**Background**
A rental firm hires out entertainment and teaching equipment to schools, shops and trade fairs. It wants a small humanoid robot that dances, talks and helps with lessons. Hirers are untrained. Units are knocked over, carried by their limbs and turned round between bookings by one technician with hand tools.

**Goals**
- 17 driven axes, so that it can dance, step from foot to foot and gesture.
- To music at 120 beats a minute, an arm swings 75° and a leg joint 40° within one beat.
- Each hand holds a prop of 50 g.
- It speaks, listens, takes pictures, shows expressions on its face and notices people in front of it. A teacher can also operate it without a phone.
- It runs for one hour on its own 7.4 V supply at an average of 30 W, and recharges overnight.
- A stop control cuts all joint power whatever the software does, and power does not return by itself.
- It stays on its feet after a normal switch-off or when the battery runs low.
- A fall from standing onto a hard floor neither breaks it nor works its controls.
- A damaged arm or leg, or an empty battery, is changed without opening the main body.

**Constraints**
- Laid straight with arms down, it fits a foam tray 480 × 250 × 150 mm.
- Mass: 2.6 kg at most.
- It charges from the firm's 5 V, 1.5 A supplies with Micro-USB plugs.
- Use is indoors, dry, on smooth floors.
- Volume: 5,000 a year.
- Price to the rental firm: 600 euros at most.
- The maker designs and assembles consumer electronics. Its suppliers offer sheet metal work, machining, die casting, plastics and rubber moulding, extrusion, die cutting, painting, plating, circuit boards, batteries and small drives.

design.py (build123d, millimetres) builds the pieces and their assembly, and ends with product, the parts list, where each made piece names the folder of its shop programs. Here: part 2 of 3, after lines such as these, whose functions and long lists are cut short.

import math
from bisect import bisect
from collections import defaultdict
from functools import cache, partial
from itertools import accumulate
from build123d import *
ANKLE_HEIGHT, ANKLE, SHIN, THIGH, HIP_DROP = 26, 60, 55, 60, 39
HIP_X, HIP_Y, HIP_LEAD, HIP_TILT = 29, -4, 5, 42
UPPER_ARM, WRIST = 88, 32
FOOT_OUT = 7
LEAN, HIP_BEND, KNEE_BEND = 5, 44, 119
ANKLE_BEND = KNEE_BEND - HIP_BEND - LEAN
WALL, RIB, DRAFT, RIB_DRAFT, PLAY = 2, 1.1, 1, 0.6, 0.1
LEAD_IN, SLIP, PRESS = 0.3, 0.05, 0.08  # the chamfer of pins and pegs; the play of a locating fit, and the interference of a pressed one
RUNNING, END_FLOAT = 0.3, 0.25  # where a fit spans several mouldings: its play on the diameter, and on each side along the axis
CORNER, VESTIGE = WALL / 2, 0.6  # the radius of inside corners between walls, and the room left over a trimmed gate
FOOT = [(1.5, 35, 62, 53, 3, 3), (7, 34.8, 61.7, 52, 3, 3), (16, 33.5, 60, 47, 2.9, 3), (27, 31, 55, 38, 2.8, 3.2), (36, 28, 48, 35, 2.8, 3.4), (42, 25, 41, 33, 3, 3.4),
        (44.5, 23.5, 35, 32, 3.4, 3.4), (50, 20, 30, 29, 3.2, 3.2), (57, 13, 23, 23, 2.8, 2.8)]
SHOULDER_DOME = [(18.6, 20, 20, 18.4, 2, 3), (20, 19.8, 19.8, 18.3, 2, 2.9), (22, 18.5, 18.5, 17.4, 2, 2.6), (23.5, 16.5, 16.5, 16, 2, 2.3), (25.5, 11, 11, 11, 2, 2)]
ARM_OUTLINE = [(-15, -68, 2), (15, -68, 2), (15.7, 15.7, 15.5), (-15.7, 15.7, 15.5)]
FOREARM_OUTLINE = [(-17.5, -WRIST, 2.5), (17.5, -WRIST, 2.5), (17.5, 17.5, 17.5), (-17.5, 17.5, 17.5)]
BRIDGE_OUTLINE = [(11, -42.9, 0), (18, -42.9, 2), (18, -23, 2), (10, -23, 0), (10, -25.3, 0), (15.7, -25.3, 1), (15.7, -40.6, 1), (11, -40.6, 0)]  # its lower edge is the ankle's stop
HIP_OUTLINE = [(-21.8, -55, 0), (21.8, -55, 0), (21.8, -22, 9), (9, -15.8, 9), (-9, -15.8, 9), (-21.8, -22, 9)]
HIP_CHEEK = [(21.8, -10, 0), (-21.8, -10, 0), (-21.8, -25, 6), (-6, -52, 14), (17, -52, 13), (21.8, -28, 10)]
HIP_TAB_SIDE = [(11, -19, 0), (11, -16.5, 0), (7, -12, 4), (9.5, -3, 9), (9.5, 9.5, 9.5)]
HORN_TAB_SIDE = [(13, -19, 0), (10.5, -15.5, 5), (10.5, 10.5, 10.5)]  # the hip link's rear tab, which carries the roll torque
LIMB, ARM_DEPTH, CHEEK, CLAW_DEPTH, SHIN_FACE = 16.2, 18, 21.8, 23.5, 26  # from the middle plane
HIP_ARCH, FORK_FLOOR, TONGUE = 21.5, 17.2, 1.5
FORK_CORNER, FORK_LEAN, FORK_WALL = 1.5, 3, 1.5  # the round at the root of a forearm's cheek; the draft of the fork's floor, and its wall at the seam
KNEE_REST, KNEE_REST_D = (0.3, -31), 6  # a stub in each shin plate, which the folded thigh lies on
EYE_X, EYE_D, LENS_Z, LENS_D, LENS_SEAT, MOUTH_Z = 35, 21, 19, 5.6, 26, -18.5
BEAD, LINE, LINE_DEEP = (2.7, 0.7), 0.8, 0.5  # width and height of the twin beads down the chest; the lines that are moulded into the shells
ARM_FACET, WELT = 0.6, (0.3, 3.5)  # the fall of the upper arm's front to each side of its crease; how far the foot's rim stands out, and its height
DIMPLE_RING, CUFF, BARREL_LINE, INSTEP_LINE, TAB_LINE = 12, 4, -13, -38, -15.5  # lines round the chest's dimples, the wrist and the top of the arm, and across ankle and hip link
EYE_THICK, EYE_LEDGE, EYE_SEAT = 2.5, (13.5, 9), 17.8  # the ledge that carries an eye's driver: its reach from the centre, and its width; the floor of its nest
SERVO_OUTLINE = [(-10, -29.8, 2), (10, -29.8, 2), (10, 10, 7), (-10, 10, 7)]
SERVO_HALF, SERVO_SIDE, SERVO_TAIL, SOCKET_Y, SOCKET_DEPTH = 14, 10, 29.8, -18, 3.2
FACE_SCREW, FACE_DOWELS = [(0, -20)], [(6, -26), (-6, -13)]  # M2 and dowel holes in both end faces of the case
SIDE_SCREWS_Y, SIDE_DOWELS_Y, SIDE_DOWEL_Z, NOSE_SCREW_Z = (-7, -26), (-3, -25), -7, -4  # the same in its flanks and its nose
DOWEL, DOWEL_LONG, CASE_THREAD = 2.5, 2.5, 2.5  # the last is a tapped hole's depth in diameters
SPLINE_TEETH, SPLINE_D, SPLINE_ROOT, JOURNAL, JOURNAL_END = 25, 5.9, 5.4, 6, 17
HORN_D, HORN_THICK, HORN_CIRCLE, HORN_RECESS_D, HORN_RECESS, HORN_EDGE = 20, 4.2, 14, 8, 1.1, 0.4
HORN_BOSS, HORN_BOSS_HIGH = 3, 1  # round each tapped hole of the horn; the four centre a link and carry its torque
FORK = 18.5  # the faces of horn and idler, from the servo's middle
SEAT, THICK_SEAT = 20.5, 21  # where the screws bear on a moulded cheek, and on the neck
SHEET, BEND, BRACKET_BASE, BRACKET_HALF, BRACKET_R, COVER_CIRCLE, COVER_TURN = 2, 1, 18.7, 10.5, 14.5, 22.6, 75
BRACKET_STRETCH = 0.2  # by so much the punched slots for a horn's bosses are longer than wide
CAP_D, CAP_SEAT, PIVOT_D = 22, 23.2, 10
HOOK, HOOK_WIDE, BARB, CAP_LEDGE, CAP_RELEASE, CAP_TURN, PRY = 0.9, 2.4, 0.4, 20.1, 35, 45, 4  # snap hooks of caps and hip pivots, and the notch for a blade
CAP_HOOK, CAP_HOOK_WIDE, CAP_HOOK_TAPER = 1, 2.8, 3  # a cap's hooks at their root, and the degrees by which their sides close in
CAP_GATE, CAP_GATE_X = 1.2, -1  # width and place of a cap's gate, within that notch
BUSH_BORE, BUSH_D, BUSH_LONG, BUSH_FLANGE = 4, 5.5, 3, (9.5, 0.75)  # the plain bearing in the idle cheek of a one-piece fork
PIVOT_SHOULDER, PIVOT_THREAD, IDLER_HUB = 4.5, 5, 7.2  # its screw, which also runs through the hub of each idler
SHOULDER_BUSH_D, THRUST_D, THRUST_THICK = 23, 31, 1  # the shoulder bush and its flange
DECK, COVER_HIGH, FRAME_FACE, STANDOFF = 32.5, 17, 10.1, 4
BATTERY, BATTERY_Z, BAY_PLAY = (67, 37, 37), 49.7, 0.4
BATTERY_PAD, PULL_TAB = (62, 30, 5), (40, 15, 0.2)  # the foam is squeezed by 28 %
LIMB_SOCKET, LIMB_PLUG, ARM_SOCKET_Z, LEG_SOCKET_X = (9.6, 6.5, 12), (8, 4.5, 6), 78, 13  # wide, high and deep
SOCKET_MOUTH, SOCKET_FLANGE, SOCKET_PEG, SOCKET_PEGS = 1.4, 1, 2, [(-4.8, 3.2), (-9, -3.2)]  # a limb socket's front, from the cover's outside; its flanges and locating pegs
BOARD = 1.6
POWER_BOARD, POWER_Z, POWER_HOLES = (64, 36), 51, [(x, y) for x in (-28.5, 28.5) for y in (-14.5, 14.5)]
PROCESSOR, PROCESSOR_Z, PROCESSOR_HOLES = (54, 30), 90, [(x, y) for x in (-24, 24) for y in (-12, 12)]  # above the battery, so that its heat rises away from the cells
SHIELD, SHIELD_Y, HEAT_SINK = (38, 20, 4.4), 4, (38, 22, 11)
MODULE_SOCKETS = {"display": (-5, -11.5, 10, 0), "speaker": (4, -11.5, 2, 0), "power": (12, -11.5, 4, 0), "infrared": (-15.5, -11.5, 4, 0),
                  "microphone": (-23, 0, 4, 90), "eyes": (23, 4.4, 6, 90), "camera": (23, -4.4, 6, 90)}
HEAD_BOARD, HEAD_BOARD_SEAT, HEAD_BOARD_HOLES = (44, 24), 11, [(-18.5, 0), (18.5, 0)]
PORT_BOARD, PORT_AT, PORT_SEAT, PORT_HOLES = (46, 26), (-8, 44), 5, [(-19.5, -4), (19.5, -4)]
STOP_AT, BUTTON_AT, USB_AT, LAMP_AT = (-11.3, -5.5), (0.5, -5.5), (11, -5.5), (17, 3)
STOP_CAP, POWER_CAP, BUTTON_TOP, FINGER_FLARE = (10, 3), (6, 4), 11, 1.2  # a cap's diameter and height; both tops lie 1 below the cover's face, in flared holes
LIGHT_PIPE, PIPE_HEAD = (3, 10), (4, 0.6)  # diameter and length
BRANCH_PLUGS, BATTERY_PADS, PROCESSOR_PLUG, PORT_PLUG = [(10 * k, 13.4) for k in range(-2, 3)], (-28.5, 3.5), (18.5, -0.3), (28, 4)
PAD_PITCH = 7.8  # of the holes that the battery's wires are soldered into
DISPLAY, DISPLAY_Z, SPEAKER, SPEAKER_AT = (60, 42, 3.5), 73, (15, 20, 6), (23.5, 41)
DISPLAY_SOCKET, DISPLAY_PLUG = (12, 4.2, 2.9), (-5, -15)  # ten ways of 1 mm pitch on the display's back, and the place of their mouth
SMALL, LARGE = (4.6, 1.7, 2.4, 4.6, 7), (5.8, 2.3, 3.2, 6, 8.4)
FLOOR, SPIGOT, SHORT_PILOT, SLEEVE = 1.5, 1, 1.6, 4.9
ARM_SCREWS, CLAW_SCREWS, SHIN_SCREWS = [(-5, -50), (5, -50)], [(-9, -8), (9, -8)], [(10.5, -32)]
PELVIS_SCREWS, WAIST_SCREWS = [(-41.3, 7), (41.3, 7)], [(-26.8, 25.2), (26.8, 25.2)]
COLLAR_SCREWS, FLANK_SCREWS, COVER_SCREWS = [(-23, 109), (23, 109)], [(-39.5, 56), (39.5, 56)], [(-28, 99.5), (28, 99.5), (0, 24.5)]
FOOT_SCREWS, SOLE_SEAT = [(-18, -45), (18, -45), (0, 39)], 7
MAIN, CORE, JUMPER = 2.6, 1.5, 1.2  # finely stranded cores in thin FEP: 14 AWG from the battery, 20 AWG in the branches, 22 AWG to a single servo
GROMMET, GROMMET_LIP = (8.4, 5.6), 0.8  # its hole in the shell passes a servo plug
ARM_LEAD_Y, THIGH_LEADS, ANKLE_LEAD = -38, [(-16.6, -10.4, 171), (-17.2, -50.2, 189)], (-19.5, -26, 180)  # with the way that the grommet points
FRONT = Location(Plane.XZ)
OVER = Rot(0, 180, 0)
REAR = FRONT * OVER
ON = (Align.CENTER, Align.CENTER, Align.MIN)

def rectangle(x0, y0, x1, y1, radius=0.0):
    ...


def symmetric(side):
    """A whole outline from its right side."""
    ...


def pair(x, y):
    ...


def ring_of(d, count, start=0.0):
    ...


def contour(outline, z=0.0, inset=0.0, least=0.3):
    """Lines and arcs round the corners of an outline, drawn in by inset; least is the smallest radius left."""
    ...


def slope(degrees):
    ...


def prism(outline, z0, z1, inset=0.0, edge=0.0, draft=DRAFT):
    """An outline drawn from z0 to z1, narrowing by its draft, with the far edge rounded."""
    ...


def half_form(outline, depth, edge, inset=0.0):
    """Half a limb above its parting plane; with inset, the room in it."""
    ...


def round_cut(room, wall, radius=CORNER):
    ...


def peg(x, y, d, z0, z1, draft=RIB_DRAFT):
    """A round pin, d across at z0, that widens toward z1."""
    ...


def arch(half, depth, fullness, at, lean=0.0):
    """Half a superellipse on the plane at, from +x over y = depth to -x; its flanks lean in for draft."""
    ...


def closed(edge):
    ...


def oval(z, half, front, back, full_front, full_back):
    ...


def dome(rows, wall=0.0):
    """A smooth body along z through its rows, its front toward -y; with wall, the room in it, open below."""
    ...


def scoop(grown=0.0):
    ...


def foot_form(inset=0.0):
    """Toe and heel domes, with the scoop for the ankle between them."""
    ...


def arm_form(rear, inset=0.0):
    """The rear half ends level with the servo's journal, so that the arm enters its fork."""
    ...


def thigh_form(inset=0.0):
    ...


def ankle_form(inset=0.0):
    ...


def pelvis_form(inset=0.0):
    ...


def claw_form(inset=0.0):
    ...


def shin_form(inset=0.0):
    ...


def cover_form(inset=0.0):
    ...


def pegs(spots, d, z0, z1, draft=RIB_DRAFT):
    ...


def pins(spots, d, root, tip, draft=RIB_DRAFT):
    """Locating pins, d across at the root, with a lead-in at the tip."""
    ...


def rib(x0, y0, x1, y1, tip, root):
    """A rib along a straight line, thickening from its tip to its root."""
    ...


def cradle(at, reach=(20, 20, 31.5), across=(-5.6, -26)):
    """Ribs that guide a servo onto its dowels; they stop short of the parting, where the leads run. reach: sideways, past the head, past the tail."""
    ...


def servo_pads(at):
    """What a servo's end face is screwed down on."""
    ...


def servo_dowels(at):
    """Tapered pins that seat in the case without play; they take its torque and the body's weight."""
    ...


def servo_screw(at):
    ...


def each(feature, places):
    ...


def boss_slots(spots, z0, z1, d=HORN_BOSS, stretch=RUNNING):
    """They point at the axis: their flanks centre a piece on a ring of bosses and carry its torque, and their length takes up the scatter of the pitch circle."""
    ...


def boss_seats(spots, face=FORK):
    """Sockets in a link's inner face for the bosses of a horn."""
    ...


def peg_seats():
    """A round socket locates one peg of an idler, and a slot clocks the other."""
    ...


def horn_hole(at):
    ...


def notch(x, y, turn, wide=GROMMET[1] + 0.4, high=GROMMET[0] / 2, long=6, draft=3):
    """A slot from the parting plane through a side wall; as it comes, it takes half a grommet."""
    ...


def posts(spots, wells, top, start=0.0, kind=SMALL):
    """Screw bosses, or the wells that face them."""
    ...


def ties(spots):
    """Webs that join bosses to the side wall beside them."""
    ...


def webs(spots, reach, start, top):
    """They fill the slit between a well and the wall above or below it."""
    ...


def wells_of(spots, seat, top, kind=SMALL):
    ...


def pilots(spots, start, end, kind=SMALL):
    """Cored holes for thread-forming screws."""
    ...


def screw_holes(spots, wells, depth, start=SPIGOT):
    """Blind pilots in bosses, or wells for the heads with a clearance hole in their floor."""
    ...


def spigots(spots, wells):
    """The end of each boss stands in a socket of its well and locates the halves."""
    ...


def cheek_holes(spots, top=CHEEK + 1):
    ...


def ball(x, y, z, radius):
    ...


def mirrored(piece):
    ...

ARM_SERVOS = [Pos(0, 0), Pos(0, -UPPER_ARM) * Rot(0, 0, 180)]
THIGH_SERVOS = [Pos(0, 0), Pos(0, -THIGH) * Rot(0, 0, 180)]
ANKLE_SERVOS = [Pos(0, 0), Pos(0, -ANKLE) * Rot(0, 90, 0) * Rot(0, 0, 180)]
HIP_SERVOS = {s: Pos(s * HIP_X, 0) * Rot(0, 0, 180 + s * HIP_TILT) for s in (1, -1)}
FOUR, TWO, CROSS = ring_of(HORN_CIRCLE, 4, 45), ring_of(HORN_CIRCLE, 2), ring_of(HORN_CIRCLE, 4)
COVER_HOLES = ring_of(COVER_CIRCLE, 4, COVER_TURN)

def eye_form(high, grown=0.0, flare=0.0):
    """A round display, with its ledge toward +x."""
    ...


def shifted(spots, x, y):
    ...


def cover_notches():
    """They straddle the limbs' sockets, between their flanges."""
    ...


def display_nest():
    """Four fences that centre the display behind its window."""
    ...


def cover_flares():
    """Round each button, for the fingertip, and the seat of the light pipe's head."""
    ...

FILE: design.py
def make_battery_cover():
    """Closes the battery bay, and carries the display, the speaker and the port board. Nothing stands above its face, which takes a fall on the back."""
    port, lamp = shifted(PORT_HOLES, *PORT_AT), shifted([LAMP_AT], *PORT_AT)
    bosses = posts(COVER_SCREWS, True, COVER_HIGH) + posts(port, False, COVER_HIGH, PORT_SEAT) + pegs(lamp, LIGHT_PIPE[0] + 2 * RIB, COVER_HIGH - 5, COVER_HIGH)
    with BuildPart() as part:
        add(cover_form())
        add(cover_form(WALL).cut(*bosses, *webs(COVER_SCREWS[:2], 5, 0, COVER_HIGH)), mode=Mode.SUBTRACT)
        add([rib(x, y - 14, x, y + 16, 0, COVER_HIGH - 1) for x, y in pair(32.4, BATTERY_Z)])  # hold the battery lid down
        add(display_nest())
        add(cover_notches() + spigots(COVER_SCREWS, True), mode=Mode.SUBTRACT)
        add(screw_holes(COVER_SCREWS, True, COVER_HIGH) + pegs(port, SHORT_PILOT, 0, COVER_HIGH - WALL, 0), mode=Mode.SUBTRACT)
        add(cover_flares() + pegs(lamp, LIGHT_PIPE[0] - PRESS, 0, COVER_HIGH, 0), mode=Mode.SUBTRACT)
        with BuildSketch(Plane.XY.offset(COVER_HIGH)):
            with Locations((0, DISPLAY_Z)):
                RectangleRounded(50, 37, 1)
            with Locations(SPEAKER_AT), GridLocations(0, 3.5, 1, 4):
                SlotOverall(10, 1.5)
            with Locations((0, DISPLAY_Z + 25.5)), GridLocations(21, 3.4, 2, 2):  # vents; air comes in at the hips
                SlotOverall(18, 1.8)
            with Locations(*pair(33, DISPLAY_Z + 7)):
                SlotOverall(25, 1.8, rotation=90)
            with Locations(PORT_AT):
                with Locations(STOP_AT):
                    Circle(STOP_CAP[0] / 2 + RUNNING)
                with Locations(BUTTON_AT):
                    Circle(POWER_CAP[0] / 2 + RUNNING)
                with Locations(USB_AT):
                    RectangleRounded(8.5, 13, 2)  # passes the overmould of a Micro-USB plug
        extrude(amount=-WALL, mode=Mode.SUBTRACT)
    return part.part


def make_battery_lid():
    """Lies in the bay's mouth, flush with the deck, and spreads the cover's hold over the whole pack."""
    wide, high = (size / 2 + BAY_PLAY - 2 * PLAY for size in BATTERY[:2])
    with BuildPart() as part:
        add(prism(rectangle(-wide, -high, wide, high, 1.5), 0, WALL))
        chamfer(part.edges().group_by(Axis.Z)[-1], 0.5)
    return part.part


def make_battery_pad():
    return slab(*BATTERY_PAD)


def pelvis_notches():
    return [notch(0, 21, 90, 5, 3, 5)]


def pelvis_half(wells):
    ribs = [solid for at in HIP_SERVOS.values() for solid in cradle(at, (19, 20, 33))]
    with BuildPart() as part:
        add(pelvis_form())
        add(pelvis_form(WALL).cut(*ribs, *each(servo_pads, HIP_SERVOS.values()), *posts(PELVIS_SCREWS, wells, LIMB), *ties(PELVIS_SCREWS), *posts(WAIST_SCREWS, False, LIMB, 0, LARGE)), mode=Mode.SUBTRACT)
        add(spigots(PELVIS_SCREWS, wells), mode=Mode.SUBTRACT if wells else Mode.ADD)
        add([*map(horn_hole, HIP_SERVOS.values()), *pelvis_notches(), *screw_holes(PELVIS_SCREWS, wells, LIMB)], mode=Mode.SUBTRACT)
        add(each(servo_dowels, HIP_SERVOS.values()))
        if wells:
            add(pegs(WAIST_SCREWS, LARGE[2], LIMB + 1, -1) + screw_holes(each(servo_screw, HIP_SERVOS.values()), True, LIMB, SERVO_HALF), mode=Mode.SUBTRACT)
        else:
            add(pilots(WAIST_SCREWS, 0, LIMB - WALL, LARGE), mode=Mode.SUBTRACT)
    return part.part


def make_pelvis_front():
    return pelvis_half(False)


def make_pelvis_rear():
    return pelvis_half(True)


# Joint pieces


def make_idler():
    """Pegged and screwed to the second cheek of a shin or forearm. It turns on the servo's rear journal and on the pivot screw's shoulder, whose head keeps the fork from spreading."""
    step, top = JOURNAL_END + END_FLOAT - FORK, JOURNAL_END + PIVOT_SHOULDER - END_FLOAT - FORK
    with BuildPart() as part:
        add(peg(0, 0, HORN_D - 0.1, -HORN_THICK, 0))
        chamfer(part.edges().sort_by(Axis.Z)[0], 0.4)
        add(idler_pockets(), mode=Mode.SUBTRACT)
        add(pins([(0, 0)], IDLER_HUB, 0, top))
        Hole(BUSH_BORE / 2 + PLAY)
        add([peg(0, 0, JOURNAL + 2 * PLAY, step, -HORN_THICK, 0), peg(0, 0, JOURNAL + 2 * PLAY, LEAD_IN - HORN_THICK, -HORN_THICK, 45)], mode=Mode.SUBTRACT)
        add(peg(0, 0, BUSH_BORE + 2 * PLAY, top - LEAD_IN, top, 30), mode=Mode.SUBTRACT)
        add(pins(CROSS[1::2], HORN_BOSS, 0, HORN_BOSS_HIGH, 0))
        add(pegs(CROSS[1::2], 2.4, -1, -HORN_THICK), mode=Mode.SUBTRACT)
        with Locations(*TWO):
            Hole(SHORT_PILOT / 2)
    return part.part


def idler_pockets():
    return pegs(ring_of(HORN_CIRCLE - 0.8, 4, 45), 4, -HORN_THICK + FLOOR, 0.5)


def hub_holes(spots):
    """They pass an idler's hub and the head of its pivot screw."""
    return pegs(spots, IDLER_HUB + RUNNING, FORK - 1, CHEEK + 1, 0)


def make_shoulder_bush():
    """It floats between the horn's rim and the cowl, so that the servo's bearings alone centre the arm. A knock brings the horn onto its bore, and the fork's base onto z = 0."""
    long = HORN_THICK - END_FLOAT
    with BuildPart() as part:
        Cylinder(THRUST_D / 2, THRUST_THICK, align=ON)
        chamfer(part.edges().sort_by(Axis.Z)[-1], LEAD_IN)
        Cylinder(SHOULDER_BUSH_D / 2, long, align=ON)
        fillet(part.edges().filter_by(GeomType.CIRCLE).group_by(Axis.Z)[-2].sort_by(SortBy.RADIUS)[0], THRUST_THICK / 2)
        Hole((HORN_D + RUNNING) / 2)
        add(peg(0, 0, HORN_D + RUNNING, long - LEAD_IN, long, 45), mode=Mode.SUBTRACT)
    return part.part


def bracket_cheek():
    """The outline of a cheek, with its axis at the origin and the base toward -y."""
    waist = BRACKET_BASE - SHEET - BEND - 2
    return symmetric([(BRACKET_HALF, -BRACKET_BASE, 0), (BRACKET_HALF, -waist, 2), (BRACKET_R, -5, 10), (BRACKET_R, BRACKET_R, BRACKET_R)])


def make_fork_bracket():
    """The steel fork of each shoulder and each foot; its axis is z."""
    outside = FORK + SHEET
    with BuildPart() as part:
        extrude(Face(contour(bracket_cheek())), amount=outside, both=True)
        with BuildSketch(Plane.YZ):
            with Locations((BRACKET_BASE, 0)):
                RectangleRounded(4 * BRACKET_BASE, 2 * outside, BEND + SHEET)
                RectangleRounded(4 * BRACKET_BASE - 2 * SHEET, 2 * FORK, BEND, mode=Mode.SUBTRACT)
        extrude(amount=2 * BRACKET_R, both=True, mode=Mode.INTERSECT)
        Hole(BUSH_D / 2)
        add(boss_slots(CROSS, -outside, outside, stretch=BRACKET_STRETCH), mode=Mode.SUBTRACT)
        with Locations(*COVER_HOLES):
            Hole(1)
        add([FRONT * slot for slot in boss_slots(CROSS[1:], BRACKET_BASE - SHEET, BRACKET_BASE, stretch=BRACKET_STRETCH)], mode=Mode.SUBTRACT)
        with BuildSketch(Plane.XZ.offset(BRACKET_BASE)):  # one hole of the base is round, and locates it on a sole's two pins
            with Locations(CROSS[0]):
                Circle((HORN_BOSS + SLIP) / 2)
        extrude(amount=-SHEET, mode=Mode.SUBTRACT)
    return part.part


def snap_hooks(bore, play, catch, release=0, root=HOOK, wide=HOOK_WIDE):
    """Two hooks along x that hang from z = 0 through a bore. The barbs' backs start at the level catch; release is their slope in degrees, by which they let go when prised."""
    outside, barb, tip = (bore - play) / 2, bore / 2 + BARB, catch - 1.4
    crest = catch - (barb - outside) * slope(release)
    profile = [(outside - root, 0.5), (outside - HOOK, tip), (outside, tip), (barb, crest - 0.2), (barb, crest), (outside, catch), (outside, 0.5)]
    ring = Solid.revolve(Face(Wire.make_polygon([(0, r, z) for r, z in profile])), 360, Axis.Z)
    return (ring & prism(rectangle(-bore, -wide / 2, bore, wide / 2), 1, tip - 1, draft=0)).solids()


CAP_CATCH, PIVOT_CATCH = CAP_LEDGE - CAP_SEAT, FORK - CHEEK - END_FLOAT  # the hip pivot's square barbs have room to spring out behind the tab


def cap_slits():
    """Two let the hooks bend from the cap's top; the third, beside the gate, takes the 2 mm blade that prises the cap off."""
    slits = [prism(rectangle(-CAP_D, y, CAP_D, y + 1), 2.2, CAP_CATCH - 2, draft=-CAP_HOOK_TAPER) for y in (CAP_HOOK_WIDE / 2, -CAP_HOOK_WIDE / 2 - 1)]
    return [*slits, prism(rectangle(CAP_GATE_X + CAP_GATE / 2, CAP_D / 2 - 3, PRY / 2, CAP_D / 2 + 1), -1, 2.2, draft=0)]


def make_pivot_cap():
    with BuildPart() as part:
        Cylinder(CAP_D / 2 - PLAY, SHIN_FACE - CAP_SEAT + 1, rotation=(0, 0, 60), align=ON)
        fillet(part.edges().sort_by(Axis.Z)[-1], 1.4)
        Cylinder(CAP_D / 2 - 1.4, 2.2, rotation=(0, 0, 60), align=ON, mode=Mode.SUBTRACT)
        add(snap_hooks(CAP_D, 2 * PLAY, CAP_CATCH, CAP_RELEASE, CAP_HOOK, CAP_HOOK_WIDE))
        add(cap_slits(), mode=Mode.SUBTRACT)
    return part.part


def make_hip_pivot():
    """Snapped through the hip link's front tab, whose face is z = 0; its bore runs on the servo's journal."""
    with BuildPart() as part:
        Cylinder(9.3, WALL, align=ON)
        fillet(part.edges().sort_by(Axis.Z)[-1], 1.2)
        add([peg(0, 0, PIVOT_D - PLAY, 0, -3, 0), peg(0, 0, PIVOT_D - 0.7, SERVO_HALF + 0.3 - CHEEK, -3, 3)])
        add([peg(0, 0, JOURNAL + 0.15, 0, -8), prism(rectangle(-6, -1.9, 6, 1.9), 0, -8, draft=-RIB_DRAFT)], mode=Mode.SUBTRACT)
        add(snap_hooks(PIVOT_D, PLAY, PIVOT_CATCH))
    return part.part


# Arms


def shoulder_wells():
    return pegs(COVER_HOLES, 4.3, FORK + 5, FORK + 8, 0)


@cache
def make_shoulder_cover_a():
    """The dome on the bracket's cheek; the cowl lies toward +y."""
    top = SHOULDER_DOME[-1][0]
    with BuildPart() as part:
        add(dome(SHOULDER_DOME))
        add(prism(rectangle(-7.5, -7.5, 7.5, 7.5, 7.5), top - 1, top + 2, edge=1))
        add(dome(SHOULDER_DOME, WALL).cut(*pegs(COVER_HOLES, 4.6, FORK + SHEET, top, 15)), mode=Mode.SUBTRACT)
        add([peg(0, 0, 11, top, FORK + 3), shoulder_notch()], mode=Mode.SUBTRACT)
        for radius, level in ((7.6, top), (11.8, top - 0.3)):  # lines round the cap and through the screws
            with BuildSketch(Plane.XY.offset(level - LINE_DEEP)):
                Circle(radius + LINE)
                Circle(radius, mode=Mode.SUBTRACT)
            extrude(amount=WALL, mode=Mode.SUBTRACT)
        add(shoulder_wells() + pegs(COVER_HOLES, SMALL[2], FORK, top, 0), mode=Mode.SUBTRACT)
    return part.part


def shoulder_notch():
    return Rot(0, 0, 180) * prism(bracket_cheek(), FORK - 1, FORK + SHEET, -0.4, draft=0)


def make_shoulder_cover_b():
    return mirrored(make_shoulder_cover_a())


def barrel_lines():
    """Across both flanks, where the barrel at the top of the arm meets its shank."""
    flanks = prism(ARM_OUTLINE, -1, FORK, -1) - prism(ARM_OUTLINE, -1, FORK, LINE_DEEP)
    return (flanks & notch(0, BARREL_LINE, 0, LINE, FORK, 40, -RIB_DRAFT)).solids()


def upper_arm_half(wells):
    fixed = ARM_SERVOS if wells else []
    with BuildPart() as part:
        add(arm_form(wells))
        add(arm_form(wells, WALL).cut(*each(cradle, ARM_SERVOS), *each(servo_pads, fixed), *posts(ARM_SCREWS, wells, ARM_DEPTH)), mode=Mode.SUBTRACT)
        add(spigots(ARM_SCREWS, wells), mode=Mode.SUBTRACT if wells else Mode.ADD)
        add([*map(horn_hole, ARM_SERVOS), *screw_holes(ARM_SCREWS, wells, ARM_DEPTH), *barrel_lines()], mode=Mode.SUBTRACT)
        if wells:
            add(each(servo_dowels, fixed))
            add(screw_holes(each(servo_screw, fixed), True, ARM_DEPTH, SERVO_HALF), mode=Mode.SUBTRACT)
            with BuildSketch(Plane.XY.offset(JOURNAL_END)):
                with Locations((0, ARM_LEAD_Y)):
                    RectangleRounded(*GROMMET, 1, rotation=90)
            extrude(amount=-WALL, mode=Mode.SUBTRACT)
        else:
            with BuildSketch(Plane.XZ):
                Polygon((0, ARM_DEPTH - SLIP), (16, ARM_DEPTH - ARM_FACET), (16, FORK), (-16, FORK), (-16, ARM_DEPTH - ARM_FACET), align=None)
            extrude(amount=UPPER_ARM, both=True, mode=Mode.SUBTRACT)
    return part.part


def make_upper_arm_front():
    return upper_arm_half(False)


def make_upper_arm_rear():
    return upper_arm_half(True)


def forearm_rooms():
    """The gap of the fork, and the hollow in the wrist."""
    return [prism(rectangle(-25, -FORK_FLOOR, 25, 25), -1, FORK, edge=FORK_CORNER, draft=FORK_LEAN), prism(rectangle(-17.5, -WRIST, 17.5, WALL - FORK_WALL - FORK_FLOOR, 3), -1, CHEEK - WALL, WALL, CORNER)]


def cuff_line():
    """It runs all round the wrist."""
    return notch(0, CUFF - WRIST, 0, LINE, CHEEK + 1, 40, -RIB_DRAFT) - half_form(FOREARM_OUTLINE, CHEEK, 1.8, 0.4)


def forearm_half(idle):
    with BuildPart() as part:
        add(half_form(FOREARM_OUTLINE, CHEEK, 1.8))
        add(prism(rectangle(-13, -WRIST - 12, 13, -WRIST + 1, 0.8), 0, TONGUE))  # the claw's root
        fillet(part.edges().filter_by(Axis.X).filter_by_position(Axis.Z, TONGUE - PLAY, TONGUE + PLAY).sort_by(Axis.Y)[-1], TONGUE / 2)
        add([*forearm_rooms(), cuff_line()], mode=Mode.SUBTRACT)
        add(cheek_holes(TWO) + pegs(shifted(CLAW_SCREWS, 0, -WRIST), SMALL[2], -1, 3, 0), mode=Mode.SUBTRACT)
        add(peg_seats() + hub_holes([(0, 0)]) if idle else boss_seats(CROSS), mode=Mode.SUBTRACT)
    return part.part


def make_forearm_half():
    return forearm_half(False)


def make_forearm_idler_half():
    return forearm_half(True)


def claw_notches():
    """The slot for the forearm's tongue; its mouth is chamfered to clear the round at the tongue's root."""
    wide, high, flare = 26.4, TONGUE + PLAY, TONGUE / 3
    profile = [(-4, -1, 0), (1, -1, 0), (1, high + flare + 1, 0), (-flare, high, 0), (-4, high, 0)]
    return [notch(0, -1, 90, wide, high + 1, 4) & Plane.YZ * prism(profile, -wide, wide, draft=0)]


@cache
def claw_half(wells):
    with BuildPart() as part:
        add(claw_form())
        add(claw_form(WALL).cut(*posts(CLAW_SCREWS, wells, CLAW_DEPTH, TONGUE)), mode=Mode.SUBTRACT)
        add(claw_notches() + screw_holes(CLAW_SCREWS, wells, CLAW_DEPTH, TONGUE), mode=Mode.SUBTRACT)
    return part.part


def make_left_claw_front():
    return claw_half(False)


def make_left_claw_rear():
    return mirrored(claw_half(True))


def make_right_claw_front():
    return mirrored(claw_half(False))


def make_right_claw_rear():
    return claw_half(True)


# Legs

HIP_CHEEKS = [Pos(0, -HIP_DROP, HIP_LEAD) * Rot(0, s * 90, 0) for s in (1, -1)]


def hip_pocket():
    """Cores out the bridge from above."""
    return Rot(-90, 0, 0) * prism(rectangle(-7.5, 1 - FORK, 7.5, FORK - 1, 1), 2.7 - HIP_ARCH, -10, draft=-DRAFT)


def hip_cheek_holes():
    """In the idle cheek the bush's hole, in the driven one the slots of the horn's bosses."""
    return pegs([(0, 0)], BUSH_D, FORK - 0.5, SEAT, 0), boss_slots(FOUR, FORK - 0.5, SEAT)

def make_hip_link():
    """Two forks at right angles: the upper one about z, the lower one about x."""
    channel = symmetric([(FORK + 1, -56, 0), (FORK + 1, -53, 0), (FORK, -49.5, 0), (FORK, -HIP_ARCH, 4)])  # its mouth is flared
    with BuildPart() as part:
        add([prism(HIP_OUTLINE, HIP_LEAD, end, draft=RIB_DRAFT) for end in (CHEEK, -CHEEK)])
        add(Rot(0, -90, 0) * prism(HIP_CHEEK, -30, 30, draft=0), mode=Mode.INTERSECT)
        add([prism(channel, HIP_LEAD, end, draft=-RIB_DRAFT) for end in (30, -30)], mode=Mode.SUBTRACT)
        add([prism(symmetric(HIP_TAB_SIDE), FORK, CHEEK), prism(symmetric(HORN_TAB_SIDE), -FORK, -CHEEK)])
        add(hip_pocket(), mode=Mode.SUBTRACT)
        add([at * hole for at, holes in zip(HIP_CHEEKS, hip_cheek_holes()) for hole in holes], mode=Mode.SUBTRACT)
        add([HIP_CHEEKS[0] * peg(0, 0, BUSH_FLANGE[0] + 0.5, SEAT, CHEEK + 1, 0), *(HIP_CHEEKS[1] * seat for seat in pegs(FOUR, 5.4, SEAT, CHEEK + 1, 0))], mode=Mode.SUBTRACT)
        add([OVER * hole for hole in boss_slots(FOUR, FORK - 1, CHEEK + 1)], mode=Mode.SUBTRACT)
        add([peg(0, 0, PIVOT_D, FORK - 1, CHEEK + 1, 0), peg(0, 0, PIVOT_D, CHEEK - 0.4, CHEEK + 1, 45)], mode=Mode.SUBTRACT)
        with Locations((0, TAB_LINE, CHEEK + LINE_DEEP)):  # the crease under the front tab
            Cylinder(LINE, 2 * CHEEK, rotation=(0, 90, 0), mode=Mode.SUBTRACT)
    return part.part


def thigh_notches():
    """Slots for two grommets at the back, three dimples in front, and two lines and a dot under the kneecap."""
    dimples = [ball(14.67 - 0.1425 * y + out, y, 0, out + 0.8) for y, out in ((-28, 5.5), (-38, 4.5), (-48, 1))]
    return [*(notch(*way) for way in THIGH_LEADS), *(notch(x, y, -30, 1.8, 12, 1.8) for x, y in ((21.3, -57.8), (19.2, -61.5))), *dimples, ball(16.7, -66.3, 0, 1.1)]


def knee_relief():
    """Bares the servo's corner on each side of the knee."""
    return prism([(0, -THIGH, 0), (-8, -80, 0), (24, -80, 0), (24, -64, 0)], 13, FORK, draft=-3)


@cache
def make_thigh_horn_half():  # the halves meet in a seam down the thigh's front
    ribs = [solid for at in THIGH_SERVOS for solid in cradle(at, (24, 20, 28))]
    with BuildPart() as part:
        add(thigh_form())
        add(thigh_form(WALL).cut(*ribs, *each(servo_pads, THIGH_SERVOS)), mode=Mode.SUBTRACT)
        add(each(servo_dowels, THIGH_SERVOS))
        add([*map(horn_hole, THIGH_SERVOS), *screw_holes(each(servo_screw, THIGH_SERVOS), True, LIMB, SERVO_HALF)], mode=Mode.SUBTRACT)
        add([knee_relief(), *thigh_notches()], mode=Mode.SUBTRACT)
    return part.part


def make_thigh_idler_half():
    return mirrored(make_thigh_horn_half())


SHIN_AXES = [(0, 0), (0, -SHIN)]


def pry_notches(grown=0.0):
    """Beside each cap, at the back, a blade gets under its top; the cap's gate stands free in the same notch."""
    hollow = prism(rectangle(-PRY / 2, CAP_D / 2 - 1, PRY / 2, CAP_D / 2 + 2.5, 0.5), CAP_SEAT - grown, SHIN_FACE + 1, -grown, draft=-DRAFT)
    return [Pos(*centre) * Rot(0, 0, CAP_TURN) * hollow for centre in SHIN_AXES]


def shin_seats():
    """Recesses for the horn screws, stepped for the caps."""
    return pegs(SHIN_AXES, CAP_D - 2.8, SEAT, CAP_SEAT + 1, 3) + pegs(SHIN_AXES, CAP_D, CAP_SEAT, SHIN_FACE + 1, 0) + pegs(SHIN_AXES, CAP_D, SHIN_FACE - 0.4, SHIN_FACE + 0.5, 45) + pry_notches()


def hook_windows():
    """Ways for the caps' hooks, with the ledges that their barbs catch on."""
    stepped = peg(0, 0, CAP_D - PLAY, FORK - 1, CAP_SEAT + 0.5, 0) + peg(0, 0, CAP_D + 3.5, FORK - 1, CAP_LEDGE, 0)
    window = stepped & prism(rectangle(CAP_D / 2 - 1.8, -HOOK_WIDE / 2, CAP_D, HOOK_WIDE / 2), FORK - 2, SHIN_FACE, -0.2, draft=0)
    return [Pos(*centre) * Rot(0, 0, CAP_TURN + turn) * window for centre in SHIN_AXES for turn in (0, 180)]


def shin_half(wells):
    with BuildPart() as part:
        add(shin_form())
        add(shin_form(WALL).cut(*pegs(SHIN_AXES, CAP_D + 2.5, FORK - 2, SHIN_FACE), *pry_notches(RIB), rib(-5, -80, -5, 25, FORK + 1, SHIN_FACE)), mode=Mode.SUBTRACT)
        add([prism(BRIDGE_OUTLINE, SHIN_FACE - WALL + 0.3, 0, draft=RIB_DRAFT), *posts(SHIN_SCREWS, wells, SHIN_FACE - 1)])
        add(peg(*KNEE_REST, KNEE_REST_D, 7, SHIN_FACE - 1) - peg(*KNEE_REST, KNEE_REST_D - 2.6, 7, SHIN_FACE - WALL, -RIB_DRAFT))  # the lead passes between the two stubs
        add([notch(12, -22.6, 90, 1.8, 14, 1.8), ball(15, -22.7, 0, 1.1)], mode=Mode.SUBTRACT)  # the line and the dot on the bridge's lip
        add(spigots(SHIN_SCREWS, wells), mode=Mode.SUBTRACT if wells else Mode.ADD)
        add(shin_seats() + hook_windows() + screw_holes(SHIN_SCREWS, wells, SHIN_FACE), mode=Mode.SUBTRACT)
        add([hole for axis in SHIN_AXES for hole in pegs(shifted(TWO if wells else CROSS, *axis), SMALL[2], FORK - 1, SEAT + 1, 0)], mode=Mode.SUBTRACT)
        add([Pos(*axis) * seat for axis in SHIN_AXES for seat in (peg_seats() if wells else boss_seats(CROSS))], mode=Mode.SUBTRACT)
        if wells:
            add(hub_holes(SHIN_AXES), mode=Mode.SUBTRACT)
    return part.part


def make_shin_horn_half():
    return shin_half(False)


def make_shin_idler_half():
    return mirrored(shin_half(True))


ROLL_SERVO_SCREW, ROLL_SERVO_DOWELS = [(0, -ANKLE - SIDE_SCREWS_Y[0])], [(SIDE_DOWEL_Z, -ANKLE - y) for y in SIDE_DOWELS_Y]


def ankle_notches():
    """Half holes for the roll servo's horn and journal, a slot for the grommet, and two slots and a line in front."""
    return [horn_hole(ANKLE_SERVOS[1]), horn_hole(ANKLE_SERVOS[1] * OVER), notch(*ANKLE_LEAD), *(notch(19.7, y, 0, 2.6, 12, 2.2) for y in (-22, -26.5)), notch(16.8, INSTEP_LINE, 0, 1.8, 12, 1.8)]


@cache
def make_ankle_horn_half():
    beds = [rib(-20, -ANKLE - 1.5, 20, -ANKLE - 1.5, SERVO_SIDE, FORK), *posts(ROLL_SERVO_SCREW, True, LIMB, SERVO_SIDE), *pegs(ROLL_SERVO_DOWELS, DOWEL + 1, SERVO_SIDE, LIMB)]
    pitch = ANKLE_SERVOS[0]
    with BuildPart() as part:
        add(ankle_form())
        add(ankle_form(WALL).cut(*cradle(pitch, (20, 20, 28), [-5.6]), *servo_pads(pitch), *beds), mode=Mode.SUBTRACT)
        add(servo_dowels(pitch) + pins(ROLL_SERVO_DOWELS, DOWEL, SERVO_SIDE, SERVO_SIDE - DOWEL_LONG))
        add([horn_hole(pitch), *screw_holes(FACE_SCREW, True, LIMB, SERVO_HALF), *screw_holes(ROLL_SERVO_SCREW, True, LIMB, SERVO_SIDE)], mode=Mode.SUBTRACT)
        add(ankle_notches(), mode=Mode.SUBTRACT)
    return part.part


def make_ankle_idler_half():
    return mirrored(make_ankle_horn_half())


def foot_opening():
    return prism(rectangle(-FOOT_OUT - 20, -26.5, -FOOT_OUT + 20, 26.5, 2), 0, 22)


def toe_line():
    """The crease between the toe cap and the tongue behind it."""
    z, half, front, back, *full = FOOT[6]
    outer, inner = (Solid.extrude(Face(closed(arch(half + out, -front - out, full[0], Plane.XY.offset(z - LINE)))), (0, 0, WALL)) for out in (LINE + PLAY, PLAY))
    return outer - inner


@cache
def make_left_foot():
    with BuildPart() as part:
        add(foot_form())
        loft([Face(sole_outline(PAD + z, inset)) for z, inset in ((0, -WELT[0]), (WELT[1] - LINE, PLAY - WELT[0]), (WELT[1], LINE))], ruled=True)
        add(toe_line(), mode=Mode.SUBTRACT)
        add(round_cut(dome(FOOT, WALL), scoop(WALL)).cut(*posts(FOOT_SCREWS, False, 50, SOLE_SEAT, LARGE)), mode=Mode.SUBTRACT)
        add([foot_opening(), *pilots(FOOT_SCREWS[:2], SOLE_SEAT, 30, LARGE), *pilots(FOOT_SCREWS[2:], SOLE_SEAT, 21, LARGE)], mode=Mode.SUBTRACT)
    return part.part


def make_right_foot():
    return mirrored(make_left_foot())


PAD = FOOT[0][0]


def sole_outline(z, inset):
    _, half, front, back, *full = FOOT[0]
    return oval(z, half - inset, front - inset, back - inset, *full)


def sole_wells():
    return wells_of(FOOT_SCREWS, SOLE_SEAT - WALL, 0, LARGE)


@cache
def make_left_sole():
    """Lies inside the foot's rim and carries the fork bracket."""
    seat = ANKLE_HEIGHT - BRACKET_BASE
    screws, dowels = shifted(CROSS[1::2], -FOOT_OUT, 0), shifted(TWO, -FOOT_OUT, 0)
    with BuildPart() as part:
        extrude(Face(sole_outline(PAD, WALL + 0.8)), amount=WALL, dir=(0, 0, 1))
        add([rib(k * FOOT_OUT, -46, k * FOOT_OUT, 40, SOLE_SEAT - 2 * PLAY, PAD + 1) for k in range(-3, 4)])
        add([rib(-26, y, 26, y, seat, PAD + 1) for y in (-28, -14, 0, 14, 28)])
        add(posts(screws, False, PAD + 1, seat) + pegs(dowels, 3.8, seat, PAD + 1) + posts(FOOT_SCREWS, True, PAD + 1, SOLE_SEAT, LARGE))
        add(pins(dowels, HORN_BOSS, seat, seat + SHEET - PLAY))
        add(sole_wells() + pegs(screws, SHORT_PILOT, 0, seat + 1, 0), mode=Mode.SUBTRACT)
        add(pegs(FOOT_SCREWS, LARGE[2], 0, SOLE_SEAT + 1, 0), mode=Mode.SUBTRACT)
    return part.part


def make_right_sole():
    return mirrored(make_left_sole())


PAD_INSET, PAD_HOLE = 0.8, 7


def make_sole_pad():
    with BuildPart() as part:
        extrude(Face(sole_outline(0, PAD_INSET)), amount=PAD, dir=(0, 0, 1))
        with Locations(*FOOT_SCREWS):
            Hole(PAD_HOLE / 2)
    return part.part


# Circuit boards


def bare_board(size, holes):
    with BuildPart() as part:
        Box(*size, BOARD, align=ON)
        with Locations(*holes):
            Hole(SMALL[2] / 2)
    return part.part


def make_power_board():
    return bare_board(POWER_BOARD, POWER_HOLES + shifted(ring_of(PAD_PITCH, 2, 90), *BATTERY_PADS))


def make_head_board():
    return bare_board(HEAD_BOARD, HEAD_BOARD_HOLES)


def make_port_board():
    return bare_board(PORT_BOARD, PORT_HOLES)



SOCKETS = {s: Pos(s * SERVO_SIDE, SOCKET_Y) * Rot(0, s * 90, 0) for s in (1, -1)}
PLUG_OUTLINE = [(-4, -2, 0), (4, -2, 0), (4, 1, 0), (3, 2, 0), (-3, 2, 0), (-4, 1, 0)]  # three ways at 2.5 mm pitch, keyed
PLUG_GRIP, PLUG_HEAD = 0.02, 2.1


def make_plug():
    """The cores lie across its head, which stands proud for the fingers; they end there or run on unbroken to the next servo."""
    with BuildPart() as part:
        extrude(Face(contour(PLUG_OUTLINE, PLUG_HEAD)), amount=PLUG_HEAD + SOCKET_DEPTH, dir=(0, 0, -1))
        with Locations((0, 0, PLUG_HEAD / 2)):
            Box(3 * CORE, 5, CORE, mode=Mode.SUBTRACT)
    return part.part


def make_limb_socket():
    """Its mouth points along x. Two pegs locate it on the deck; the cover's wall, whose outside is x = 0, drops between its chamfered flanges."""
    wide, high, deep = LIMB_SOCKET
    outer = SOCKET_MOUTH - SOCKET_FLANGE / 2
    with BuildPart() as part:
        with Locations((outer, 0), (-WALL - outer, 0)):
            Box(SOCKET_FLANGE, wide + 2.4, high + 1.2, align=ON)
        chamfer(part.edges().filter_by(Axis.Y).group_by(Axis.Z)[-1].sort_by(Axis.X)[1:3], 2 * LEAD_IN)
        with Locations((SOCKET_MOUTH - deep / 2, 0)):
            Box(deep, wide, high, align=ON)
        add(pins(SOCKET_PEGS, SOCKET_PEG, 0, 2 * PLAY - WALL, 0))
        add(Pos(SOCKET_MOUTH, 0, high / 2) * limb_plug_nose(PLUG_GRIP), mode=Mode.SUBTRACT)
    return part.part


def limb_plug_nose(inset=0.0):
    return Plane.YZ * prism(PLUG_OUTLINE, -LIMB_PLUG[2], 0, inset, draft=0)


def make_limb_plug():
    """A keyed nose, a grip, and a tapered boot that eases the lead's bend."""
    wide, high, long = LIMB_PLUG
    grip = rectangle(-wide / 2, -high / 2, wide / 2, high / 2, 1)
    with BuildPart() as part:
        add([limb_plug_nose(), Plane.YZ * prism(grip, 0, long, -0.6, draft=0), Plane.YZ * prism(grip, long, 2 * long, draft=8)])
    return part.part


def make_grommet():
    """The lead runs along x, and the shell's outside is x = 0. The waist grips the cores; the mouth inside is flared."""
    waist, cores = (rectangle(-wide / 2, -high / 2, wide / 2, high / 2, r) for high, wide, r in ((*GROMMET, 1), (3 * CORE, CORE - PLAY, 0.6)))
    inner = -WALL - 2 * PLAY
    with BuildPart() as part:
        add([Plane.YZ * prism(waist, inner, PLAY, draft=0), Plane.YZ * prism(waist, GROMMET_LIP, 2 * GROMMET_LIP, 0.3, draft=20)])
        add([Plane.YZ * prism(waist, x, x + GROMMET_LIP, -GROMMET_LIP, draft=0) for x in (inner - GROMMET_LIP, PLAY)])
        add([Plane.YZ * prism(cores, -1, 2, draft=0), Plane.YZ * prism(cores, -1, -4, draft=-30)], mode=Mode.SUBTRACT)
    return part.part


# The case's tapped holes: diameter, pitch, mouth, and the way in.
CASE_THREADS = [*((2, 0.4, (s * SERVO_SIDE, y, 0), (-s, 0, 0)) for s in (1, -1) for y in SIDE_SCREWS_Y), *((2, 0.4, (*FACE_SCREW[0], s * SERVO_HALF), (0, 0, -s)) for s in (1, -1)),
                (2, 0.4, (0, SERVO_SIDE, NOSE_SCREW_Z), (0, -1, 0)), (3, 0.5, (0, 0, -JOURNAL_END), (0, 0, 1))]


@cache
def make_servo_case():
    deep = DOWEL_LONG + 0.5
    corners, flank = [spot for x, y in FACE_DOWELS for spot in pair(x, y)], [(-SIDE_DOWEL_Z, y) for y in SIDE_DOWELS_Y]
    with BuildPart() as part:
        extrude(Face(contour(SERVO_OUTLINE)), amount=SERVO_HALF, both=True)
        add(pins([(0, 0)], JOURNAL, -SERVO_HALF, -JOURNAL_END, 0))
        add([prism(SERVO_OUTLINE, z, z + 0.4, -1, draft=0) - prism(SERVO_OUTLINE, z - 1, z + 1, 0.3, draft=0) for z in (-10, 6)], mode=Mode.SUBTRACT)  # seams of the three-part case
        add([peg(0, 0, 8.1, 7.95, FORK, 0), *(at * prism(PLUG_OUTLINE, -SOCKET_DEPTH, 1, PLUG_GRIP, draft=0) for at in SOCKETS.values())], mode=Mode.SUBTRACT)
        for s in (1, -1):
            add(pegs(corners, DOWEL, s * SERVO_HALF, s * (SERVO_HALF - deep), 0), mode=Mode.SUBTRACT)
            add([Rot(0, 90, 0) * hole for hole in pegs(flank, DOWEL, s * SERVO_SIDE, s * (SERVO_SIDE - deep), 0)], mode=Mode.SUBTRACT)
        add([Solid.make_cylinder(d / 2, d * CASE_THREAD, Plane(mouth, z_dir=way)) for d, _, mouth, way in CASE_THREADS], mode=Mode.SUBTRACT)
    return part.part


SPLINE_TOP = FORK - HORN_RECESS - 0.2


def spline_outline(play=0.0):
    tips, roots = ring_of(SPLINE_D - play, SPLINE_TEETH), ring_of(SPLINE_ROOT - play, SPLINE_TEETH, 180 / SPLINE_TEETH)
    return [point for tooth in zip(tips, roots) for point in tooth]


def make_horn():
    """Comes with the servo. Its face, which bears on the fork, is z = 0."""
    with BuildPart() as part:
        with BuildSketch():
            Circle(HORN_D / 2)
        extrude(amount=-HORN_THICK)
        chamfer(part.edges().sort_by(Axis.Z)[-1], HORN_EDGE)
        Hole(HORN_RECESS_D / 2, HORN_RECESS)
        with BuildSketch():
            Polygon(*spline_outline(), align=None)
        extrude(amount=-HORN_THICK, mode=Mode.SUBTRACT)
        add(pins(CROSS, HORN_BOSS, 0, HORN_BOSS_HIGH, 0))
        with Locations(*CROSS):
            Hole(1)
    return part.part


def make_servo_output():
    with BuildPart() as part:
        add(peg(0, 0, 8, 8, FORK - HORN_THICK, 0))
        with BuildSketch(Plane.XY.offset(SPLINE_TOP)):
            Polygon(*spline_outline(0.04), align=None)
        extrude(amount=-3)
        with Locations((0, 0, SPLINE_TOP)):
            Hole(1.5, 7)
    return part.part


def pan_screw(d, length, head, high, tip):
    """A cross-recessed screw; tip is the length and the end diameter of its point."""
    with BuildPart() as part:
        with BuildSketch(Plane.XZ):
            Polygon((0, -length), (tip[1] / 2, -length), (d / 2, tip[0] - length), (d / 2, 0), (head / 2, 0), (head / 2, high / 2), (0.33 * head, high), (0, high), align=None)
        revolve(axis=Axis.Z)
        with BuildSketch(Plane.XY.offset(high)):
            Rectangle(d, d / 4)
            Rectangle(d / 4, d)
        extrude(amount=-0.6 * high, mode=Mode.SUBTRACT)
    return part.part


def make_battery():
    """Four 18650 cells and their protection board in a sleeve."""
    with BuildPart() as part:
        Box(*BATTERY, align=ON)
        fillet(part.edges().filter_by(Axis.X), 9)
    return part.part


def make_pull_tab():
    """A strip of tape: one half is stuck to the pack, the other is folded back over it for the fingers."""
    long, wide, thick = PULL_TAB
    with BuildPart() as part:
        Box(long, wide, 3 * thick, align=ON)
        with Locations((thick, 0, thick)):
            Box(long, wide, thick, align=ON, mode=Mode.SUBTRACT)
    return part.part


def make_processor():
    with BuildPart() as part:
        Box(*PROCESSOR, BOARD, align=ON)
        with Locations((0, SHIELD_Y)):
            Box(*SHIELD, align=ON)
        for x, y, count, turn in MODULE_SOCKETS.values():
            with Locations(Pos(x, y, BOARD) * Rot(0, 0, turn)):
                Box(count + 2, 2.9, 4.2, align=ON)
                with Locations((0, 0.2, 1)):
                    Box(count + 0.8, 1.7, 4, align=ON, mode=Mode.SUBTRACT)
        with Locations(*PROCESSOR_HOLES):
            Hole(SMALL[2] / 2)
    return part.part


def make_heat_sink():
    """Its fins stand upright in the chest."""
    wide, long, high = HEAT_SINK
    with BuildPart() as part:
        Box(wide, long, WALL, align=ON)
        with GridLocations((wide - 1) / 8, 0, 9, 1):
            Box(1, long, high, align=ON)
    return part.part


def push_button(switch, cap):
    """A switch that stands on the board, with a round cap on its stem."""
    wide, high, stem = switch
    with BuildPart() as part:
        Box(wide, wide, high, align=ON)
        Cylinder(1.5, stem, align=ON)
        with Locations((0, 0, BUTTON_TOP - cap[1])):
            Cylinder(cap[0] / 2, cap[1], align=ON)
        fillet(part.edges().sort_by(Axis.Z)[-1], 1)
    return part.part


def make_light_pipe():
    """The underside of its head is z = 0."""
    with BuildPart() as part:
        Cylinder(PIPE_HEAD[0] / 2, PIPE_HEAD[1], align=ON)
        add(pins([(0, 0)], LIGHT_PIPE[0], 0, -LIGHT_PIPE[1], 0))
    return part.part


def make_touch_display():
    """Its glass is z = 0; the socket on its back opens toward +y."""
    wide, long, high = DISPLAY_SOCKET
    with BuildPart() as part:
        Box(*DISPLAY, align=ON)
        fillet(part.edges().filter_by(Axis.Z), 1)
        with Locations((*DISPLAY_PLUG, DISPLAY[2] + high / 2)):
            Box(wide, long, high, align=(Align.CENTER, Align.MAX, Align.CENTER))
            Box(wide - 1.2, long - 1, high - 1.2, align=(Align.CENTER, Align.MAX, Align.CENTER), mode=Mode.SUBTRACT)
    return part.part


def make_eye_display():
    with BuildPart() as part:
        add(eye_form(EYE_THICK))
    return part.part


def make_pivot_bush():
    """The underside of its flange is z = 0. Drawn free: pressed into its 5.5 H7 seat, the bore closes to 4 E10."""
    flange, thick = BUSH_FLANGE
    with BuildPart() as part:
        Cylinder(flange / 2, thick, align=ON)
        add(pins([(0, 0)], BUSH_D + PRESS, 0, thick - BUSH_LONG, 0))
        Hole((BUSH_BORE + SLIP + PRESS) / 2)
    return part.part


def make_pivot_screw():
    """Its shoulder seats on the servo's journal at z = 0."""
    with BuildPart() as part:
        add(pins([(0, 0)], 3, 0, -PIVOT_THREAD, 0))
        Cylinder(BUSH_BORE / 2, PIVOT_SHOULDER, align=ON)
        add(Pos(0, 0, PIVOT_SHOULDER) * pan_screw(3, 1, 7, 1.3, (LEAD_IN, 2.4)))
    return part.part


def make_camera():
    with BuildPart() as part:
        with Locations((0, 0, -2)):
            Box(8.5, 8.5, 4)
        Cylinder(LENS_D / 2, 4.6, align=ON)
    return part.part


def make_infrared_sensor():
    with BuildPart() as part:
        Box(26, 16, BOARD, align=ON)
        Cylinder(4.2, 6.5, align=ON)
        with Locations((-9, 0), (9, 0)):
            Cylinder(1.5, 6, align=ON)
    return part.part


def disc(d, thick):
    with BuildPart() as part:
        Cylinder(d / 2, thick, align=ON)
    return part.part


def slab(wide, high, thick):
    with BuildPart() as part:
        Box(wide, high, thick, align=ON)
        fillet(part.edges().filter_by(Axis.Z), 1)
    return part.part


# Putting it together: each copy's place, its body, and its step in the order

places, bodies, groups = defaultdict(list), defaultdict(list, torso=[]), []
joints, drives, joins, cables, tools = [], [], [], [], []
SIDES = {1: "left", -1: "right"}
X, Y, Z = Vector(1, 0, 0), Vector(0, 1, 0), Vector(0, 0, 1)
RATINGS = {"Servo": (0.5, 1.5, 300), "Knee servo": (0.75, 2.2, 200)}  # N m for good, N m at stall, degrees a second without load; one motor, geared 280:1, and 420:1 for knees and hip rolls
AT_PLUG = SERVO_SIDE + PLUG_HEAD / 2  # where a lead crosses its plug
OFF_BOSSES = HORN_BOSS_HIGH + 0.25  # a one-piece fork slides on this far from the horn, and is then drawn onto its bosses
BOARD_SEAT = FRAME_FACE + WALL + STANDOFF
BOARD_TOP = BOARD_SEAT + BOARD


def point(at, *xyz):
    return (at * Pos(*xyz)).position


def heading(at, way):
    return point(at, *way) - at.position


def step(names, at, way=Z, travel=40):
    return {"put": names, "from": heading(at, way), "travel": travel}


def into_fork(plain, horn_at, way):
    """The same step, ending with the short move along the horn's axis."""
    return {"put": plain["put"], "path": [heading(horn_at, way * OFF_BOSSES), plain["from"] * plain["travel"]]}


def put(piece, body, at, way=Z, travel=40):
    places[piece].append(at)
    bodies[body].append(f"{piece}-{len(places[piece])}")
    return step(bodies[body][-1:], at, way, travel)


def screws(piece, body, at, spots, seat, travel=45):
    return step([put(piece, body, at * Pos(x, y, seat))["put"][0] for x, y in spots], at, Z, travel)


def joined(first, second, how):
    joins.append([first["put"][0], second["put"][0], how])
    return second


def group(name, steps, at, way=Z, travel=60):
    groups.append({"group": name, "steps": steps})
    return step(["@" + name], at, way, travel)


def axis(name, on, moves, at, way, low, high, posed=0, after=None):
    """A driven hinge; low and high count from the upright pose. after: limbs that the controller first moves out of its way."""
    joints.append({"name": name, "type": "hinge", "on": on, "moves": moves, "at": at.position, "axis": heading(at, way), "range": [low - posed, high - posed], "after": after or {}})


def servo(joint, body, at, horn_body, horn_at, kind="Servo"):
    """The steps that make a servo ready: horn and centre screw."""
    unit = put(f"{kind} case", body, at)["put"] + put(f"{kind} output", horn_body, horn_at)["put"]
    drives.append({"joint": joint, "by": unit, **dict(zip(("rated", "peak", "speed"), RATINGS[kind]))})
    return [step(unit, at), put("Horn", horn_body, horn_at * Pos(0, 0, FORK)), put("Centre screw", horn_body, horn_at * Pos(0, 0, FORK - HORN_RECESS))]


def plug(drive, body, at, socket):
    return joined(drive[0], put("Plug", body, at * SOCKETS[socket]), "press")


def servo_screws(body, at, servos):
    return screws("Bracket screw", body, at, each(servo_screw, servos), SERVO_HALF + FLOOR)


def idler(body, horn_at):
    """It is screwed to its cheek before that meets the servo."""
    return [put("Idler", body, horn_at * OVER * Pos(0, 0, FORK), -Z), screws("Short screw", body, horn_at * OVER, TWO, SEAT)]


def pivot_screw(case_body, horn_at, travel=40):
    return put("Pivot screw", case_body, horn_at * OVER * Pos(0, 0, JOURNAL_END), Z, travel)


def pivot(fork, fork_body, case_body, horn_at, travel=40):
    """The bush in a one-piece fork's idle cheek, and the shoulder screw that it turns on."""
    return [joined(fork, put("Pivot bush", fork_body, horn_at * OVER * Pos(0, 0, SEAT), Z, travel), "press"), pivot_screw(case_body, horn_at, travel)]


def grommet_at(at, x, y, turn):
    return at * Pos(x, y) * Rot(0, 0, turn)


def run(body, at, across, *points, s=1):
    """Points of a lead on one body, mirrored in x where s is -1; its cores lie side by side along across."""
    return [(body, point(at, s * x, y, z), heading(at, across), None) for x, y, z in points]


def straight(body, at, across, start, end):
    """A stretch that a plug or a grommet holds straight."""
    return [(body, point(at, *xyz), heading(at, across), heading(at, Vector(end) - Vector(start)).normalized()) for xyz in (start, end)]


def in_plug(body, at, socket, way):
    """Across a servo's plug: toward its output where way is 1, toward its tail where it is -1."""
    return straight(body, at, Z, *((socket * AT_PLUG, SOCKET_Y + k * way, 0) for k in (-2, 2)))


def in_grommet(body, at, way):
    """Into the shell where way is 1, out of it where it is -1."""
    return straight(body, at, Z, *[(2 * GROMMET_LIP, 0, 0), (-1, 0, 0)][::way])


def in_boot(socket, start, end):
    """Along the axis of a limb's socket."""
    return straight("torso", socket * Pos(0, 0, LIMB_SOCKET[1] / 2), Y, (start, 0, 0), (end, 0, 0))


def off_board(front, across, x, y, high, way=1):
    """Up through a plug on one of the torso's boards where way is 1, down where it is -1."""
    return straight("torso", front, across, *[(x, y, BOARD_TOP), (x, y, BOARD_TOP + high)][::way])


def off_power_board(front, across, spot, high=15):
    return off_board(front, across, spot[0], POWER_Z + spot[1], high)


def off_module(front, name, way=1):
    x, y, _, turn = MODULE_SOCKETS[name]
    return off_board(front * Pos(0, 0, 4.2), Y if turn else X, x, PROCESSOR_Z + y, 2, way)


def lead(way, cores, d, polarised=False):
    """A flat cable, core by core; where nothing holds it straight, it passes a point along the arc through its neighbours. Unless polarised, it twists the shortest way."""
    legs = [(b[1] - a[1]) / (b[1] - a[1]).length ** 2 for a, b in zip(way, way[1:])]
    headings, sideways = [(u + v).normalized() if spot[3] is None else spot[3] for spot, u, v in zip(way, legs[:1] + legs, legs + legs[-1:])], []
    for (_, _, across, _), along in zip(way, headings):
        side = (across - along * across.dot(along)).normalized() * across.length
        sideways.append(-side if not polarised and sideways and side.dot(sideways[-1]) < 0 else side)
    for core in range(cores):
        through = [[body, at + side * d * (core - (cores - 1) / 2), along] for (body, at, *_), side, along in zip(way, sideways, headings)]
        cables.append({"d": d, "finish": "black rubber", "through": through})


def bus(way, d=CORE):
    """A branch of the servo bus: data, plus and ground, with across pointing to the ground core. Both sockets of a servo have ground on the horn's side."""
    lead(way, 3, d, polarised=True)


SOCKET_BACK, BOOT_END = SOCKET_MOUTH - LIMB_SOCKET[2], SOCKET_MOUTH + 2 * LIMB_PLUG[2]


def limb_socket(torso, x, y, turn):
    return torso * REAR * Pos(x, y, DECK) * Rot(0, 0, turn)


def leg_frames(torso, s):
    hip = torso * Pos(s * HIP_X, HIP_Y, 0) * FRONT
    thigh = hip * HIP_CHEEKS[1] * Rot(0, 0, HIP_BEND)
    shin = thigh * Pos(0, -THIGH) * Rot(0, 0, -KNEE_BEND)
    ankle = shin * Pos(0, -SHIN) * Rot(0, 0, ANKLE_BEND)
    return hip, thigh, shin, ankle, ankle * Pos(0, -ANKLE) * Rot(0, 90, 0)
